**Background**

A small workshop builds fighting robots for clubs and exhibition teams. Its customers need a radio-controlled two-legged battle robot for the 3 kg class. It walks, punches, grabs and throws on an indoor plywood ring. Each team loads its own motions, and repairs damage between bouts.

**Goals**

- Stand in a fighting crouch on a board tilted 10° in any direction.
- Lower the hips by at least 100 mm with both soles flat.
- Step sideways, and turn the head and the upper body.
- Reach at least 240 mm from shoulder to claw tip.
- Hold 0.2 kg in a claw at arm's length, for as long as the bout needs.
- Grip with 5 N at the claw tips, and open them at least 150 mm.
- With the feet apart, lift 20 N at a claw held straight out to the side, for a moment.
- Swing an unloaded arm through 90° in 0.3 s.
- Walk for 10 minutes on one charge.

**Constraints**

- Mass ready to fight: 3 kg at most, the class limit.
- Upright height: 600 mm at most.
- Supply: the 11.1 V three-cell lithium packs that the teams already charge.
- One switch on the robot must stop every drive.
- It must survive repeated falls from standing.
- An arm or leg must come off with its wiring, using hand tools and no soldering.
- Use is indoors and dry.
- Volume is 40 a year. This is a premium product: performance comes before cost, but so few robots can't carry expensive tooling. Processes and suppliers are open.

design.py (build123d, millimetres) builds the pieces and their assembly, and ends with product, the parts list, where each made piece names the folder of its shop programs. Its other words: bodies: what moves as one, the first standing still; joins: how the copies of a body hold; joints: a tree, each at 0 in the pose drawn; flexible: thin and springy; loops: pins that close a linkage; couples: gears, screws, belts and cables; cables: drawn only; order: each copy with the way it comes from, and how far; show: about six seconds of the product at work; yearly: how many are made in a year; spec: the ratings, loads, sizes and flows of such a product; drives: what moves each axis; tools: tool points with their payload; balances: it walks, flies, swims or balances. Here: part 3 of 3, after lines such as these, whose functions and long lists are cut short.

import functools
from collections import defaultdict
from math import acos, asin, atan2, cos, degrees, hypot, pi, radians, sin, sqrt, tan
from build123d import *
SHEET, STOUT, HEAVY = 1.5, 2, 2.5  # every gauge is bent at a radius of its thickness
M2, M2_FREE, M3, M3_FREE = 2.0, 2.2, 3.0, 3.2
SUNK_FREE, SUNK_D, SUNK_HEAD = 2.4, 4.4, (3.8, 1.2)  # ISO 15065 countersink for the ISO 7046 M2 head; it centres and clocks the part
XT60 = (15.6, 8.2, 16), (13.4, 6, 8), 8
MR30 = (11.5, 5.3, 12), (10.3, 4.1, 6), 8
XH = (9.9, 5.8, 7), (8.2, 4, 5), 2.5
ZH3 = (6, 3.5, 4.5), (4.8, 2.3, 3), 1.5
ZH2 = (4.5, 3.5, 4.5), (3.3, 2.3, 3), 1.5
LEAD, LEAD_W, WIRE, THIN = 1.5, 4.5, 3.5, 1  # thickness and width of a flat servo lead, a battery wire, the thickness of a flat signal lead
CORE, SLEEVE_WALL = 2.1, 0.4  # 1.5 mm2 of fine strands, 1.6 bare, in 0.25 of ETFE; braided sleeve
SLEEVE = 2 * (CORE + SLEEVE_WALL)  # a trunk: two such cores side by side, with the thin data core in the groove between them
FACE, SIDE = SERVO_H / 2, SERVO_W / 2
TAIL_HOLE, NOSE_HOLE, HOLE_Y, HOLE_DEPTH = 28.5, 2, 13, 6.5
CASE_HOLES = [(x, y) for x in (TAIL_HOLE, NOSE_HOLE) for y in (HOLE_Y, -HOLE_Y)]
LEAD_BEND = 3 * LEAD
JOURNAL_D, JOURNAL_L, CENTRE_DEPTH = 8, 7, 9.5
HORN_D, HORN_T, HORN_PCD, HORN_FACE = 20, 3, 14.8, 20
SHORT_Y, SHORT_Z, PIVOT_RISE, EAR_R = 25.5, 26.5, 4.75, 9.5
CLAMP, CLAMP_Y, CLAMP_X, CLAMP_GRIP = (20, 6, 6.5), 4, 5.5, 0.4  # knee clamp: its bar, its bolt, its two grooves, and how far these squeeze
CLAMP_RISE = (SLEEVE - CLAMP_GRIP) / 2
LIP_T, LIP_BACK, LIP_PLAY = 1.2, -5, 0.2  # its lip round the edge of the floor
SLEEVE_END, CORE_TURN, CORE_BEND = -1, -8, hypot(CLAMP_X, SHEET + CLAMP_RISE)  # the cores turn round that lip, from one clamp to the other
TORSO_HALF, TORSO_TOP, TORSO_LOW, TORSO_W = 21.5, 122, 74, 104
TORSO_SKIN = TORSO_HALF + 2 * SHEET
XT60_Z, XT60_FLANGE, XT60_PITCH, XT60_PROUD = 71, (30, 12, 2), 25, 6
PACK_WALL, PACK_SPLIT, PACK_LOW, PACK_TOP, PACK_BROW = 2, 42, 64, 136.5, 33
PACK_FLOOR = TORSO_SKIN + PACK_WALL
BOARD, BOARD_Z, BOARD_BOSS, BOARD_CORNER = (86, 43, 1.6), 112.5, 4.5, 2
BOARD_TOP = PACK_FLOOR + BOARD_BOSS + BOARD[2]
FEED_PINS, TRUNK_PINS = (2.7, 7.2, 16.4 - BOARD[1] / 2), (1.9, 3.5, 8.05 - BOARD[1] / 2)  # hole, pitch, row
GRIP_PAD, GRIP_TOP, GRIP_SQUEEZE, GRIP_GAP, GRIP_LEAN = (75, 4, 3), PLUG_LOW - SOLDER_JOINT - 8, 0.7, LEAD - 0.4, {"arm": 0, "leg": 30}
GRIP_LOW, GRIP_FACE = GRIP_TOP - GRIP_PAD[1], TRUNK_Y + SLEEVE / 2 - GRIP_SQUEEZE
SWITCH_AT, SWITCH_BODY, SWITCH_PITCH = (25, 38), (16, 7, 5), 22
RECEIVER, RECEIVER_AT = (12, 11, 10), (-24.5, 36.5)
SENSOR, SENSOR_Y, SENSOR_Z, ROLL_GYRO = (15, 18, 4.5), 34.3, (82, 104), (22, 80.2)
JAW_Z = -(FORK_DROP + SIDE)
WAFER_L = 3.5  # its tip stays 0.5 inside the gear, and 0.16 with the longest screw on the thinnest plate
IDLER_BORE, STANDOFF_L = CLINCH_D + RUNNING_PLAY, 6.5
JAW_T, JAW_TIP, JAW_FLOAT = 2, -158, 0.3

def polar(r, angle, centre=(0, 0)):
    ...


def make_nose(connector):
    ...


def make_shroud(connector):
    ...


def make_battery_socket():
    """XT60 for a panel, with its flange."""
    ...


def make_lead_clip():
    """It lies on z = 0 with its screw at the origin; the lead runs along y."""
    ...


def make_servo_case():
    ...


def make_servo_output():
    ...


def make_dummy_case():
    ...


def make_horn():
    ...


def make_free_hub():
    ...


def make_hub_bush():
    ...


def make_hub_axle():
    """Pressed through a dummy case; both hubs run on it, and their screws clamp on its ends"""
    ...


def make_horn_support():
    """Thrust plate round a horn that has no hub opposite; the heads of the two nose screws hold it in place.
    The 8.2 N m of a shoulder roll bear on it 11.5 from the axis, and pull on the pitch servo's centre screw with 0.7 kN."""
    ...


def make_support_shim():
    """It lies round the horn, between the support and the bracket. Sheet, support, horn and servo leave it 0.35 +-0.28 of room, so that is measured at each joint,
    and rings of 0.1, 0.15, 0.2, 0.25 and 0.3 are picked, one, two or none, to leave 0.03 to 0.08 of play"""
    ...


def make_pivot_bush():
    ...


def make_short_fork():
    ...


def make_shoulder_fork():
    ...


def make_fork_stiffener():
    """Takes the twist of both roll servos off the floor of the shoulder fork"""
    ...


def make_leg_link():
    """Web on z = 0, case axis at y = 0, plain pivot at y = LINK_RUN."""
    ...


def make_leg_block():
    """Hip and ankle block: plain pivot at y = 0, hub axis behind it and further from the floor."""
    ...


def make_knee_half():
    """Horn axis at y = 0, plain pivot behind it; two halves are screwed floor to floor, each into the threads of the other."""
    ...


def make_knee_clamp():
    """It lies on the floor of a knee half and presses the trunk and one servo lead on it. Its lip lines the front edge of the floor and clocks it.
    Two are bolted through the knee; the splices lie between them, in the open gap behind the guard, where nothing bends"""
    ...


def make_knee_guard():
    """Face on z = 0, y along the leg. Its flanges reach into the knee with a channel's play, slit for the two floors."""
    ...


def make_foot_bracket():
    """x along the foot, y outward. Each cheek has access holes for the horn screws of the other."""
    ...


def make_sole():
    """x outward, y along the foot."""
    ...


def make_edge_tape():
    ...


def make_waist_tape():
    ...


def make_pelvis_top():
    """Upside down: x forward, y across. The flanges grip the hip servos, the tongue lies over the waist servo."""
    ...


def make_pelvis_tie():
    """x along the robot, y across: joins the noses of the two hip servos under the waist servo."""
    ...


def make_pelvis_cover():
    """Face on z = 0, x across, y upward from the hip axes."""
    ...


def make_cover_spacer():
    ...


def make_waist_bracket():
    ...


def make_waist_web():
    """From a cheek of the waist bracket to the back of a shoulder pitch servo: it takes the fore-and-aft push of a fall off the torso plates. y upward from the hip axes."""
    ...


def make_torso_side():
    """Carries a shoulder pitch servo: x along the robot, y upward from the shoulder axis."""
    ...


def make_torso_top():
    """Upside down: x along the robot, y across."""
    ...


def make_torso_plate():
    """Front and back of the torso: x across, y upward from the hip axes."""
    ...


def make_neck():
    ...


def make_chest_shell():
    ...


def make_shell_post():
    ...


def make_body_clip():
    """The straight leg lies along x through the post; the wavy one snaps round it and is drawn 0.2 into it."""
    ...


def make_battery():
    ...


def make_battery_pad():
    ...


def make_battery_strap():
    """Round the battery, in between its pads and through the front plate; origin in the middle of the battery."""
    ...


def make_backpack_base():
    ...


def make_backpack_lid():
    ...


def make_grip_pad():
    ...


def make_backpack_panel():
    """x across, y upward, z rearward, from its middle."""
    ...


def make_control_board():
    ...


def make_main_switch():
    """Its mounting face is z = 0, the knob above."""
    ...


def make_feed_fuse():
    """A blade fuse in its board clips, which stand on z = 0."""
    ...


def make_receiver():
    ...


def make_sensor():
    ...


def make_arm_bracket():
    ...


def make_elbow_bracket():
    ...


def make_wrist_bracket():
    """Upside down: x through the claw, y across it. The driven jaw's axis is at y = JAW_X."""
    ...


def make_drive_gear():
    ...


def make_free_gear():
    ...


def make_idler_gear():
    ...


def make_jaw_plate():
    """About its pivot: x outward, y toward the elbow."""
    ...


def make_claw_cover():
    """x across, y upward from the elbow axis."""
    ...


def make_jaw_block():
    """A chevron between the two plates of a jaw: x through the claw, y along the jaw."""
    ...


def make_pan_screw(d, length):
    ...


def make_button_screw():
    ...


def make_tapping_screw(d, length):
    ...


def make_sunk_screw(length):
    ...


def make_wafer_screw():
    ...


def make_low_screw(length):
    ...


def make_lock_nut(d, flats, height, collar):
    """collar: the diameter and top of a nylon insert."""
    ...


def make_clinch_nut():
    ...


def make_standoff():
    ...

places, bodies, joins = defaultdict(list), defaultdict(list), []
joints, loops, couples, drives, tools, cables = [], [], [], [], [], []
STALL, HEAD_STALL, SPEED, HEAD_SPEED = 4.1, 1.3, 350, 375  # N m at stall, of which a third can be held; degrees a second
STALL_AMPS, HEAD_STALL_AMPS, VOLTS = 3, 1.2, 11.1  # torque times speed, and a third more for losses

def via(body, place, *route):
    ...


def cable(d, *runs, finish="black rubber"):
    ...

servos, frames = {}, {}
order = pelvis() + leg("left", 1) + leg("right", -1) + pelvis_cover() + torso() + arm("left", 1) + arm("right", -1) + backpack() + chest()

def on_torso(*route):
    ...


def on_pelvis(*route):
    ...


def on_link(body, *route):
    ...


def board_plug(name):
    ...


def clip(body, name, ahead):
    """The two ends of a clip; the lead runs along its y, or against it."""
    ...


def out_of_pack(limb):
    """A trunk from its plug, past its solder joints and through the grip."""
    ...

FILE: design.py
def wire_leg(side, s):
    hip, knee, ankle, thigh, shank = (f"{side} {n}" for n in ("hip", "knee", "ankle", "front thigh link", "front shank link"))
    at_hip, at_ankle, upper, lower = clip(hip, hip, -s), clip(ankle, ankle, 1), frames[f"{thigh} floor"], frames[f"{shank} floor"]
    bar = (CLAMP_Y - CLAMP[1] / 2, CLAMP_Y + CLAMP[1] / 2)
    clamped = [(-CLAMP_X, y, CLAMP_RISE) for y in (SLEEVE_END, *bar)] + [(-8, 25, 6)]
    # In each link the trunk winds from side to side inside the channels, and crosses between the tails of servo and dummy case.
    if s > 0:
        in_thigh = on_link(hip, (3, 4, -1)) + on_link(thigh, (94, -11, 4), (75, -11, 3), (60, -10, -6), (48, -1, -11), (39, 16, -3), (33, 28, 7), (18, 36, 12))
    else:
        in_thigh = on_link(hip, (-6, 2, -2)) + on_link(thigh, (92, -11, 0), (78, -11, -9), (59, -10, -13), (45, -3, -6), (39, 11, 6), (33, 23, 12), (18, 35, 12))
    cable(SLEEVE, out_of_pack(f"{side} leg"), on_torso((s * 7, 33, 50)), on_pelvis((s * 5, 28, 33), (s * 5, 25, 17), (s * 5, 29, -3), (s * 6, 37, -15), (s * 13, 45, -26)),
          on_link(hip, (-s * 16, 65, -1), (-s * 3, 58, -4), (s * 5, 45, -1)), at_hip, in_thigh, via(knee, upper, *clamped[::-1]))
    cable(SLEEVE, via(knee, lower, *clamped), on_link(shank, (17, 37, 10), (30, 32, 6), (39, 17, -3), (45, 1, -9), (58, -10, -5), (74, -11, 2), (97, -9, 2)),
          on_link(ankle, (-3, 4, 2)), at_ankle)
    # Between the two clamps the sleeve is left off: the cores turn side by side round the lips, and are drawn as one of their thickness.
    half_turn = [(-CLAMP_X * cos(radians(a)), CORE_TURN - CORE_BEND * sin(radians(a)), (SHEET + CLAMP_RISE) * cos(radians(a)) - SHEET) for a in range(30, 180, 30)]
    cable(CORE, via(knee, upper, clamped[0], *half_turn), via(knee, lower, clamped[0]))
    # Each knee servo's lead is spliced on at the other clamp, turns round the lips to its own, and rolls in a loop behind its servo.
    round_lips = [(CLAMP_X, *polar(LEAD_BEND + 0.5, a, (-EAR_R - LIP_T, -SHEET))) for a in range(240, 90, -30)]
    for link, floor, other in ((thigh, upper, lower), (shank, lower, upper)):
        flat = [(CLAMP_X, LIP_BACK, LIP_T + LEAD - CLAMP_GRIP), *((CLAMP_X, y, (LEAD - CLAMP_GRIP) / 2) for y in bar), (6, 14, 2), (7, 22, 10)]
        cable(LEAD, via(knee, other, clamped[0]), via(knee, floor, *round_lips, *flat), servos[link].lead(0, (13, 30, -8), (28, 33, -9), (38, 31, -9), (42, 26, -9), (36, 17, -9)))
    cable(LEAD, at_ankle[1:], on_link(ankle, (-12, 33, 0), (-17, 38, 7), (-18, 39, 20), (-18, 42, 30), (-19, 50, 34)), servos[ankle].lead(-45, (30, 17.5, 0)))
    # The hip's lead leaves the trunk at the hip clip and crosses the joint behind its axis.
    if s > 0:
        cable(LEAD, at_hip[:1], on_link(hip, (5, 37, 2), (3, 43, 4), (1, 47, 8)), on_pelvis((43, 31, -8), (46, 29, -1), (52, 27, 8), (54, 22, 14), (50, 19, 17)),
              via("pelvis", frames["hip socket"], (0, 0, XH[2])))
        cable(LEAD, via("pelvis", frames["hip socket"], (0, 0, -XH[0][2])), on_pelvis((29, 21, 19), (21, 19, 21)), servos[hip].lead(90))
    else:
        cable(LEAD, at_hip[:1], on_link(hip, (-7, 33, 2), (-3, 44, 7), (-1, 48, 22)), on_pelvis((-38, 29, 1), (-43, 27, 13), (-49, 21, 20)), servos[hip].lead(90))

def wire_arm(side, s):
    upper, elbow, forearm = (f"{side} {n}" for n in ("upper arm", "elbow", "forearm"))
    at_shoulder, at_elbow = clip(upper, upper, -s), clip(elbow, elbow, -s)
    # The loop across the arm yaw hangs under the shoulder loop, and bows inward, where the claw swings past it.
    yaw_loop = on_link(upper, (-s * 18, 40, -45), (-s * 21, 44, -59), (-s * 29, 47, -70))
    yaw_loop += on_link(elbow, (-s * 37, 57, 27), (-s * 39, 49, 15), (-s * 37, 36, 9), (-s * 32, 23, 11), (-s * 25, 13, 20), (-s * 22, 3, 30))
    cable(SLEEVE, out_of_pack(f"{side} arm"), on_torso((s * 38, 34, 50), (s * 50, 39, 39), (s * 62, 48, 38), (s * 68, 59, 46), (s * 66, 67, 58)),
          on_link(upper, (-s * 30, 69, -27), (-s * 29, 71, -13), (-s * 21, 65, -1), (-s * 14, 52, 0), (-s * 14, 41, -11)), at_shoulder, yaw_loop, at_elbow)
    inside, across_arm = on_link(upper, (-s * 18, 35, -38), (-s * 16, 25, -43)), on_link(upper, (-s * 15, 35, -39), (0, 29, -44), (s * 15, 25, -43))
    for servo, k in zip(servos[f"{side} roll"], (1, -1)):
        cable(LEAD, at_shoulder[1:], across_arm if k == s else inside, on_link(upper, (k * 23, 14, -43)), servo.lead(0, (34, 18, -11)))
    cable(LEAD, at_shoulder[1:], across_arm if s > 0 else inside, servos[f"{side} yaw"].lead(0, (34, 16.5, -10)))
    cable(LEAD, at_elbow[1:], on_link(elbow, (-s * 22, -19, 32.5), (-s * 24, -20, 28), (-s * 24, -16, 24), (-s * 20.5, 5, 21.5), (-s * 20, 15, 20.5), (-s * 17, 16.5, 21.5)),
          servos[elbow].lead(-90 * s))
    cable(LEAD, at_elbow[1:], on_link(elbow, (-s * 23, -19, 33), (-s * 28, -20, 29), (-s * 33, -14, 22), (-s * 36, -5, 12)), on_link(forearm, (-s * 37, 0, -12)),
          servos[f"{side} drive jaw"].lead(0, (41, 0, -5), (35, 16, -7)))


for side, s in (("left", 1), ("right", -1)):
    wire_leg(side, s)
    wire_arm(side, s)
cable(LEAD, board_plug("left pitch"), on_torso((29, 49, 111), (27, 54, 107), (16, 51, 87), (8, 41, 78), (7, 37, 76), (6, 24, 75), (7, 19, 78), (16, 16, 84)), servos["left pitch"].lead(90))
cable(LEAD, board_plug("right pitch"), on_torso((18, 48, 112), (13, 54, 105), (0, 52, 86), (-6, 43, 79), (-7, 37, 77), (-6, 20, 75), (-8, -7, 80), (-13, -13, 83)), servos["right pitch"].lead(90))
cable(LEAD, board_plug("waist"), on_torso((29, 48, 118), (24, 55, 109), (11, 53, 86), (0, 39, 76), *((0, GRIP_FACE - GRIP_GAP / 2, z) for z in (GRIP_TOP, GRIP_LOW)), (0, 41, 53), (0, 43, 43)),
      on_pelvis((0, 38, 38), (0, 24, 30), (1, 20, 12), (10, 21, 6), (18, 16, 7), (17, 3, 7)), servos["waist"].lead(180))
cable(LEAD, board_plug("head"), on_torso((15, 48, 122), (8, 51, 123), (-4, 46, 126), (-9, 40, 131), (-11, 37, 136), (-12, 29, 139), (-16, 18, 132), (-25, 3, 124), (-31, -8, 141)),
      servos["head"].lead(-90, (11, 17, 1)))
cable(THIN, board_plug("RADIO"), on_torso((-17, 40, 128), (-14, 41, 130), (-12, 40, 136), (-15, 38, 141), (RECEIVER_AT[0] + RECEIVER[0] / 2, RECEIVER_AT[1], PACK_TOP + 6)))
rim = (PACK_WALL + SENSOR[2] / 2 - TORSO_W / 2, SENSOR_Y + SENSOR[0] / 2)
cable(THIN, board_plug("TILTY"), on_torso((-29, 44, 126), (-39, 49, 117), (-46, 45, 109), (*rim, SENSOR_Z[1] + 3)))
cable(THIN, board_plug("TILTX"), on_torso((-29, 44, 121), (-39, 49, 112), (-46, 45, 103), (*rim, SENSOR_Z[1] - 3)))
cable(THIN, board_plug("GYRO1"), on_torso((-21, 46, 121), (-35, 53, 105), (-46, 48, 86), (*rim, SENSOR_Z[0])))
cable(THIN, board_plug("GYRO2"), on_torso((-14, 46, 121), (-30, 53, 103), (-42, 43, 86), (-42, 32, 82), (-37, 29, 81), (-ROLL_GYRO[0] - SENSOR[1] / 2, PACK_FLOOR + SENSOR[2] / 2, ROLL_GYRO[1])))
cable(THIN, board_plug("switch"), on_torso((39, 42, 122), (35, 44, 127), (31, 42, 128), (SWITCH_AT[0] + 4, SWITCH_AT[1], PACK_TOP - PACK_WALL - SWITCH_BODY[2])))
for k, colour in ((1, "red rubber"), (-1, "black rubber")):
    pole, mate, bend_r = k * FEED_PINS[1] / 2, -TORSO_SKIN - XT60_PROUD, 3 * WIRE
    up_the_pack = [(pole, *polar(bend_r, a, (mate - XT60[2], XT60_Z + bend_r))) for a in (-90, -120, -150, -180)]
    up_to_board = [(pole, *polar(bend_r, a, (BOARD_TOP + XT60[0][1] / 2 - bend_r, BOARD_Z - BOARD[1] / 2 - XT60[2]))) for a in (-90, -60, -30, 0)]
    (_, y, z), r = up_the_pack[-1], bend_r + 2 + 2 * k
    to_its_corner = [(u, y, v) for u, v in (polar(r, a, (pole - r, z)) for a in (30, 60, 90))] + [(-23, y + 0.5, z + r), (-33, y + 2.5, z + r)]
    cable(WIRE, on_torso(*up_the_pack, *to_its_corner), finish=colour)
    cable(WIRE, on_torso((pole, mate + XT60[0][2], XT60_Z), (pole, 15, XT60_Z + 1), *up_to_board), finish=colour)


if __name__ == "__main__":
    def copies(name, piece):
        return [piece.moved(place) for place in places[name]]

    assembly = Compound(children=[
        *copies("Servo case", make_servo_case()),  # Servo case
        *copies("Servo output", make_servo_output()),  # Servo output
        *copies("Head servo case", make_servo_case()),  # Head servo case
        *copies("Head servo output", make_servo_output()),  # Head servo output
        *copies("Bus plug", make_nose(XH)),  # Bus plug
        *copies("Lead socket", make_shroud(XH)),  # Lead socket
        *copies("Dummy case", make_dummy_case()),  # Dummy case
        *copies("Horn", make_horn()),  # Horn
        *copies("Free hub", make_free_hub()),  # Free hub
        *copies("Hub bush", make_hub_bush()),  # Hub bush
        *copies("Hub axle", make_hub_axle()),  # Hub axle
        *copies("Horn support", make_horn_support()),  # Horn support
        *copies("Support shim", make_support_shim()),  # Support shim
        *copies("Pivot bush", make_pivot_bush()),  # Pivot bush
        *copies("Plated pivot bush", make_pivot_bush()),  # Plated pivot bush
        *copies("Short fork", make_short_fork()),  # Short fork
        *copies("Shoulder fork", make_shoulder_fork()),  # Shoulder fork
        *copies("Fork stiffener", make_fork_stiffener()),  # Fork stiffener
        *copies("Leg link", make_leg_link()),  # Leg link
        *copies("Leg block", make_leg_block()),  # Leg block
        *copies("Knee half", make_knee_half()),  # Knee half
        *copies("Knee clamp", make_knee_clamp()),  # Knee clamp
        *copies("Knee guard", make_knee_guard()),  # Knee guard
        *copies("Foot bracket", make_foot_bracket()),  # Foot bracket
        *copies("Sole", make_sole()),  # Sole
        *copies("Edge tape", make_edge_tape()),  # Edge tape
        *copies("Waist tape", make_waist_tape()),  # Waist tape
        *copies("Pelvis top", make_pelvis_top()),  # Pelvis top
        *copies("Pelvis tie", make_pelvis_tie()),  # Pelvis tie
        *copies("Pelvis cover", make_pelvis_cover()),  # Pelvis cover
        *copies("Cover spacer", make_cover_spacer()),  # Cover spacer
        *copies("Waist bracket", make_waist_bracket()),  # Waist bracket
        *copies("Waist web", make_waist_web()),  # Waist web
        *copies("Torso side", make_torso_side()),  # Torso side
        *copies("Torso top", make_torso_top()),  # Torso top
        *copies("Torso plate", make_torso_plate()),  # Torso plate
        *copies("Neck", make_neck()),  # Neck
        *copies("Chest shell", make_chest_shell()),  # Chest shell
        *copies("Shell post", make_shell_post()),  # Shell post
        *copies("Body clip", make_body_clip()),  # Body clip
        *copies("Battery", make_battery()),  # Battery
        *copies("Battery socket", make_battery_socket()),  # Battery socket
        *copies("Battery plug", make_nose(XT60)),  # Battery plug
        *copies("Battery pad", make_battery_pad()),  # Battery pad
        *copies("Battery strap", make_battery_strap()),  # Battery strap
        *copies("Backpack base", make_backpack_base()),  # Backpack base
        *copies("Backpack lid", make_backpack_lid()),  # Backpack lid
        *copies("Grip pad", make_grip_pad()),  # Grip pad
        *copies("Backpack panel", make_backpack_panel()),  # Backpack panel
        *copies("Control board", make_control_board()),  # Control board
        *copies("Feed socket", make_shroud(XT60)),  # Feed socket
        *copies("Feed plug", make_nose(XT60)),  # Feed plug
        *copies("Trunk socket", make_nose(MR30)),  # Trunk socket
        *copies("Trunk plug", make_shroud(MR30)),  # Trunk plug
        *copies("Bus socket", make_shroud(XH)),  # Bus socket
        *copies("Signal socket", make_shroud(ZH3)),  # Signal socket
        *copies("Signal plug", make_nose(ZH3)),  # Signal plug
        *copies("Switch socket", make_shroud(ZH2)),  # Switch socket
        *copies("Switch plug", make_nose(ZH2)),  # Switch plug
        *copies("Feed fuse", make_feed_fuse()),  # Feed fuse
        *copies("Lead clip", make_lead_clip()),  # Lead clip
        *copies("Main switch", make_main_switch()),  # Main switch
        *copies("Receiver", make_receiver()),  # Receiver
        *copies("Gyro", make_sensor()),  # Gyro
        *copies("Accelerometer", make_sensor()),  # Accelerometer
        *copies("Arm bracket", make_arm_bracket()),  # Arm bracket
        *copies("Elbow bracket", make_elbow_bracket()),  # Elbow bracket
        *copies("Wrist bracket", make_wrist_bracket()),  # Wrist bracket
        *copies("Drive gear", make_drive_gear()),  # Drive gear
        *copies("Free gear", make_free_gear()),  # Free gear
        *copies("Idler gear", make_idler_gear()),  # Idler gear
        *copies("Jaw plate", make_jaw_plate()),  # Jaw plate
        *copies("Claw cover", make_claw_cover()),  # Claw cover
        *copies("Jaw block", make_jaw_block()),  # Jaw block
        *copies("Screw M2x4", make_pan_screw(2, 4)),  # Screw M2x4
        *copies("Screw M2x5", make_pan_screw(2, 5)),  # Screw M2x5
        *copies("Screw M2x6", make_pan_screw(2, 6)),  # Screw M2x6
        *copies("Screw M2x8", make_pan_screw(2, 8)),  # Screw M2x8
        *copies("Screw M2x16", make_pan_screw(2, 16)),  # Screw M2x16
        *copies("Screw M2x20", make_pan_screw(2, 20)),  # Screw M2x20
        *copies("Tapping screw", make_tapping_screw(2, 6)),  # Tapping screw
        *copies("Pivot screw", make_button_screw()),  # Pivot screw
        *copies("Hinge screw", make_tapping_screw(2.9, 13)),  # Hinge screw
        *copies("Centre screw", make_low_screw(8)),  # Centre screw
        *copies("Hub screw", make_low_screw(10)),  # Hub screw
        *copies("Low tapping screw", make_low_screw(12)),  # Low tapping screw
        *copies("Sunk screw M2x4", make_sunk_screw(4)),  # Sunk screw M2x4
        *copies("Sunk screw M2x5", make_sunk_screw(5)),  # Sunk screw M2x5
        *copies("Sunk screw M2x6", make_sunk_screw(6)),  # Sunk screw M2x6
        *copies("Sunk screw M2x8", make_sunk_screw(8)),  # Sunk screw M2x8
        *copies("Wafer screw", make_wafer_screw()),  # Wafer screw
        *copies("Lock nut M2", make_lock_nut(M2, 4, 1.6, (3.8, 2.2))),  # Lock nut M2
        *copies("Clinch nut", make_clinch_nut()),  # Clinch nut
        *copies("Standoff", make_standoff()),  # Standoff
    ])


def made(material, finish, *names):
    return {n: {"folder": n.lower().replace(" ", "_"), "material": material, "finish": finish} for n in names}


def thread(male, d, start, end):
    return {"male": male, "d": d, "pitch": {2: 0.4, 3: 0.5}[d], "from": start, "to": end}


def small_screw(name, d, length, head=0):
    return {"bought": name, "material": "steel", "finish": "zinc steel", "threads": [thread(True, d, [0, 0, -head], [0, 0, -length])]}


def servo_pieces(kind, name, grams):
    holes = [thread(False, M2, [x, y, s * FACE], [x, y, s * (FACE - HOLE_DEPTH)]) for x, y in CASE_HOLES for s in (1, -1)]
    return {kind + " case": {"bought": name, "material": "PA6-GF30", "finish": "black plastic", "grams": grams - 3, "threads": [*holes, thread(False, M3, [0, 0, -FACE], [0, 0, HOLE_DEPTH - FACE])]},
            kind + " output": {"bought": name, "material": "steel", "finish": "steel", "grams": 3, "threads": [thread(False, M3, [0, 0, HORN_FACE - 0.2], [0, 0, HORN_FACE - CENTRE_DEPTH])]}}


def connectors(colour, *kinds):
    return {name: {"bought": bought, "material": "PA6", "finish": f"{colour} plastic", "grams": grams} for name, bought, grams in kinds}


def pose(seconds, **moves):
    return {"move": {k.replace("_", " "): v for k, v in moves.items()}, "seconds": seconds}


def both(**moves):
    return {f"{side}_{k}": v for side in ("left", "right") for k, v in moves.items()}


product = {
    "name": "Bipedal battle robot",
    "yearly": 40,
    "pieces": {
        **made("aluminium 5052-H32", "aluminium", "Short fork", "Shoulder fork", "Leg link", "Leg block", "Knee half", "Knee guard", "Foot bracket", "Pelvis top", "Pelvis tie", "Pelvis cover",
               "Waist bracket", "Waist web", "Torso side", "Torso top", "Torso plate", "Arm bracket", "Elbow bracket", "Wrist bracket"),
        **made("aluminium 6061-T6", "aluminium", "Horn", "Free hub", "Cover spacer", "Fork stiffener"),
        **made("case-hardening steel 16MnCr5", "blackened steel", "Drive gear", "Free gear", "Idler gear"),
        **made("brass C360", "brass", "Hub bush", "Hub axle", "Pivot bush"),
        **made("brass C360", "nickel", "Plated pivot bush"),
        **made("phenolic laminate", "#1e1d1e plastic", "Sole", "Jaw plate", "Claw cover"),
        **made("acetal (POM)", "black plastic", "Neck", "Shell post", "Jaw block"),
        **made("acetal (POM)", "white plastic", "Horn support"),
        **made("PA12", "black paint", "Dummy case", "Backpack base", "Backpack lid", "Backpack panel"),  # sintered at this number
        **made("PA12", "black paint", "Knee clamp"),
        **made("PC", "#b9bbc0 paint", "Chest shell"),
        **made("foam", "black foam", "Battery pad"),
        **made("rubber EPDM", "black rubber", "Grip pad"),
        **made("FR4", "green", "Control board"),
        **servo_pieces("Servo", "bus servo KRS-4034HV, 9-12 V, 4.1 N m and 3 A at stall", 61),
        **servo_pieces("Head servo", "bus servo KRS-4031HV, 9-12 V, 1.3 N m and 1.2 A at stall", 48),
        "Battery": {"bought": "lithium polymer battery 3S 11.1 V 1100 mAh 65C (71 A) with 80 A protection board and thermistor", "finish": "#30343c plastic", "grams": 100},
        **connectors("yellow", ("Battery socket", "XT60E-M panel socket 60 A", 4), ("Battery plug", "XT60-F plug 60 A, on the battery", 3.5),
                     ("Feed socket", "XT60PW-M board socket 60 A", 4), ("Feed plug", "XT60-F plug 60 A, on the feed", 3.5),
                     ("Trunk socket", "MR30PW-F keyed three-way board socket 15 A", 1.5), ("Trunk plug", "MR30-M keyed three-way plug 15 A", 1.2)),
        **connectors("black", ("Bus socket", "JST XH keyed three-way board socket 3 A", 0.4), ("Bus plug", "JST XH keyed three-way crimp housing 3 A", 0.3),
                     ("Lead socket", "JST XH keyed three-way in-line socket 3 A", 0.4)),
        **connectors("white", ("Signal socket", "JST ZH keyed three-way board socket 1 A", 0.1), ("Signal plug", "JST ZH keyed three-way crimp housing 1 A", 0.1),
                     ("Switch socket", "JST ZH keyed two-way board socket 1 A", 0.1), ("Switch plug", "JST ZH keyed two-way crimp housing 1 A", 0.1)),
        "Lead clip": {"bought": "plastic-coated steel P-clip for a 5 mm lead, M2", "material": "steel", "finish": "black plastic"},
        "Battery strap": {"bought": "hook-and-loop strap 12 mm", "material": "fabric", "finish": "black fabric", "grams": 1},
        "Main switch": {"bought": "slide switch 0.5 A 30 V DC", "finish": "black plastic", "grams": 2, "threads": [thread(False, M2, [s * SWITCH_PITCH / 2, 0, 0], [s * SWITCH_PITCH / 2, 0, -2]) for s in (1, -1)]},
        "Receiver": {"bought": "2.4 GHz radio receiver module 5 V", "finish": "black plastic", "grams": 3},
        "Feed fuse": {"bought": "blade fuse 40 A 32 V DC, with board clips", "finish": "#d9782d plastic", "grams": 3},
        "Gyro": {"bought": "single-axis gyro module 5 V", "finish": "black plastic", "grams": 3},
        "Accelerometer": {"bought": "two-axis accelerometer module 5 V", "finish": "black plastic", "grams": 3},
        "Body clip": {"bought": "body clip, 1 mm wire", "material": "spring steel", "finish": "blackened steel", "flexible": True},
        "Edge tape": {"bought": "self-adhesive grip tape 28 x 33", "material": "rubber", "finish": "#202022 rubber"},
        "Waist tape": {"bought": "self-adhesive grip tape 55 x 33", "material": "rubber", "finish": "#202022 rubber"},
        **{f"Screw M2x{n}": {"bought": f"ISO7045 M2x{n}"} for n in (4, 5, 6, 8, 16, 20)},
        **{f"Sunk screw M2x{n}": small_screw(f"countersunk cross-recess screw ISO 7046 M2x{n}", 2, n, SUNK_HEAD[1]) for n in (4, 5, 6, 8)},
        "Wafer screw": small_screw(f"wafer-head cross-recess screw M2x{WAFER_L}, head 4 x 0.5", 2, WAFER_L),
        "Centre screw": small_screw("low-head cross-recess horn screw M3x8", 3, 8),
        "Hub screw": small_screw("low-head cross-recess screw M3x10", 3, 10),
        "Low tapping screw": {**small_screw("low-head cross-recess tapping screw 3x12", 3, 12), "threads": [{**thread(True, 3, [0, 0, 0], [0, 0, -12]), "pitch": -1}]},
        "Tapping screw": {"bought": "TAPPING 2x6"},
        "Pivot screw": {"bought": "ISO7380 M3x6", "finish": "zinc steel"},
        "Hinge screw": {"bought": "TAPPING 2.9x13", "finish": "blackened steel"},
        "Support shim": {"bought": "shim ring DIN 988 20x28x0.3, picked at assembly from 0.1 to 0.3", "material": "steel", "finish": "steel"},
        "Lock nut M2": {"bought": "ISO10511 M2"},
        "Clinch nut": {"bought": "self-clinching nut M2 for 1.4 mm sheet and up, hole 4.2", "material": "steel", "finish": "zinc steel", "threads": [thread(False, M2, [0, 0, -1.4], [0, 0, 1.5])]},
        "Standoff": {"bought": "self-clinching standoff M2 x 6.5, tapped through, hole 4.2", "material": "steel", "finish": "zinc steel", "threads": [thread(False, M2, [0, 0, STANDOFF_L], [0, 0, 0])]},
    },
    "bodies": dict(bodies),
    "joins": joins,
    "joints": joints,
    "loops": loops,
    "couples": couples,
    "drives": drives,
    "tools": tools,
    "cables": cables,
    "order": order,
    "balances": True,
    "show": [
        pose(1.0, **both(shoulder_pitch=35, elbow=60, shoulder_roll=8, thigh=16, shank=20, hip_roll=4, ankle_roll=4)),
        pose(0.7, waist=35, head=-35, right_shoulder_pitch=90, right_elbow=-22, right_arm_yaw=70),
        pose(0.8, waist=-35, head=35, right_shoulder_pitch=35, right_elbow=60, right_arm_yaw=0, left_shoulder_pitch=90, left_elbow=-22, left_arm_yaw=70),
        pose(0.9, waist=0, head=0, left_shoulder_pitch=20, left_shoulder_roll=85, left_arm_yaw=0, left_hip_roll=20, left_ankle_roll=20, left_thigh=6, left_shank=8),
        pose(0.9, **both(shoulder_pitch=65, shoulder_roll=0, elbow=0, claw=55, thigh=16, shank=20, hip_roll=4, ankle_roll=4)),
        pose(0.5, **both(claw=4)),
        pose(0.9, waist=40, head=-20, **both(shoulder_pitch=125, elbow=20, thigh=0, shank=0, hip_roll=0, ankle_roll=0)),
        pose(1.0, waist=0, head=0, **both(shoulder_pitch=0, elbow=0, claw=0)),
    ],
    "spec": {"grams": 2700, "volts": VOLTS,  # a claw holds 5 N between its tips on the servo's steady torque
             "work": [{"drive": f"{side} claw", "by": "motor", "out": f"{side} idler", "travel": 90, "newtons": 5 * (JAW_Z - JAW_TIP), "rated": round(1000 * STALL / 3)} for side in ("left", "right")]},
}
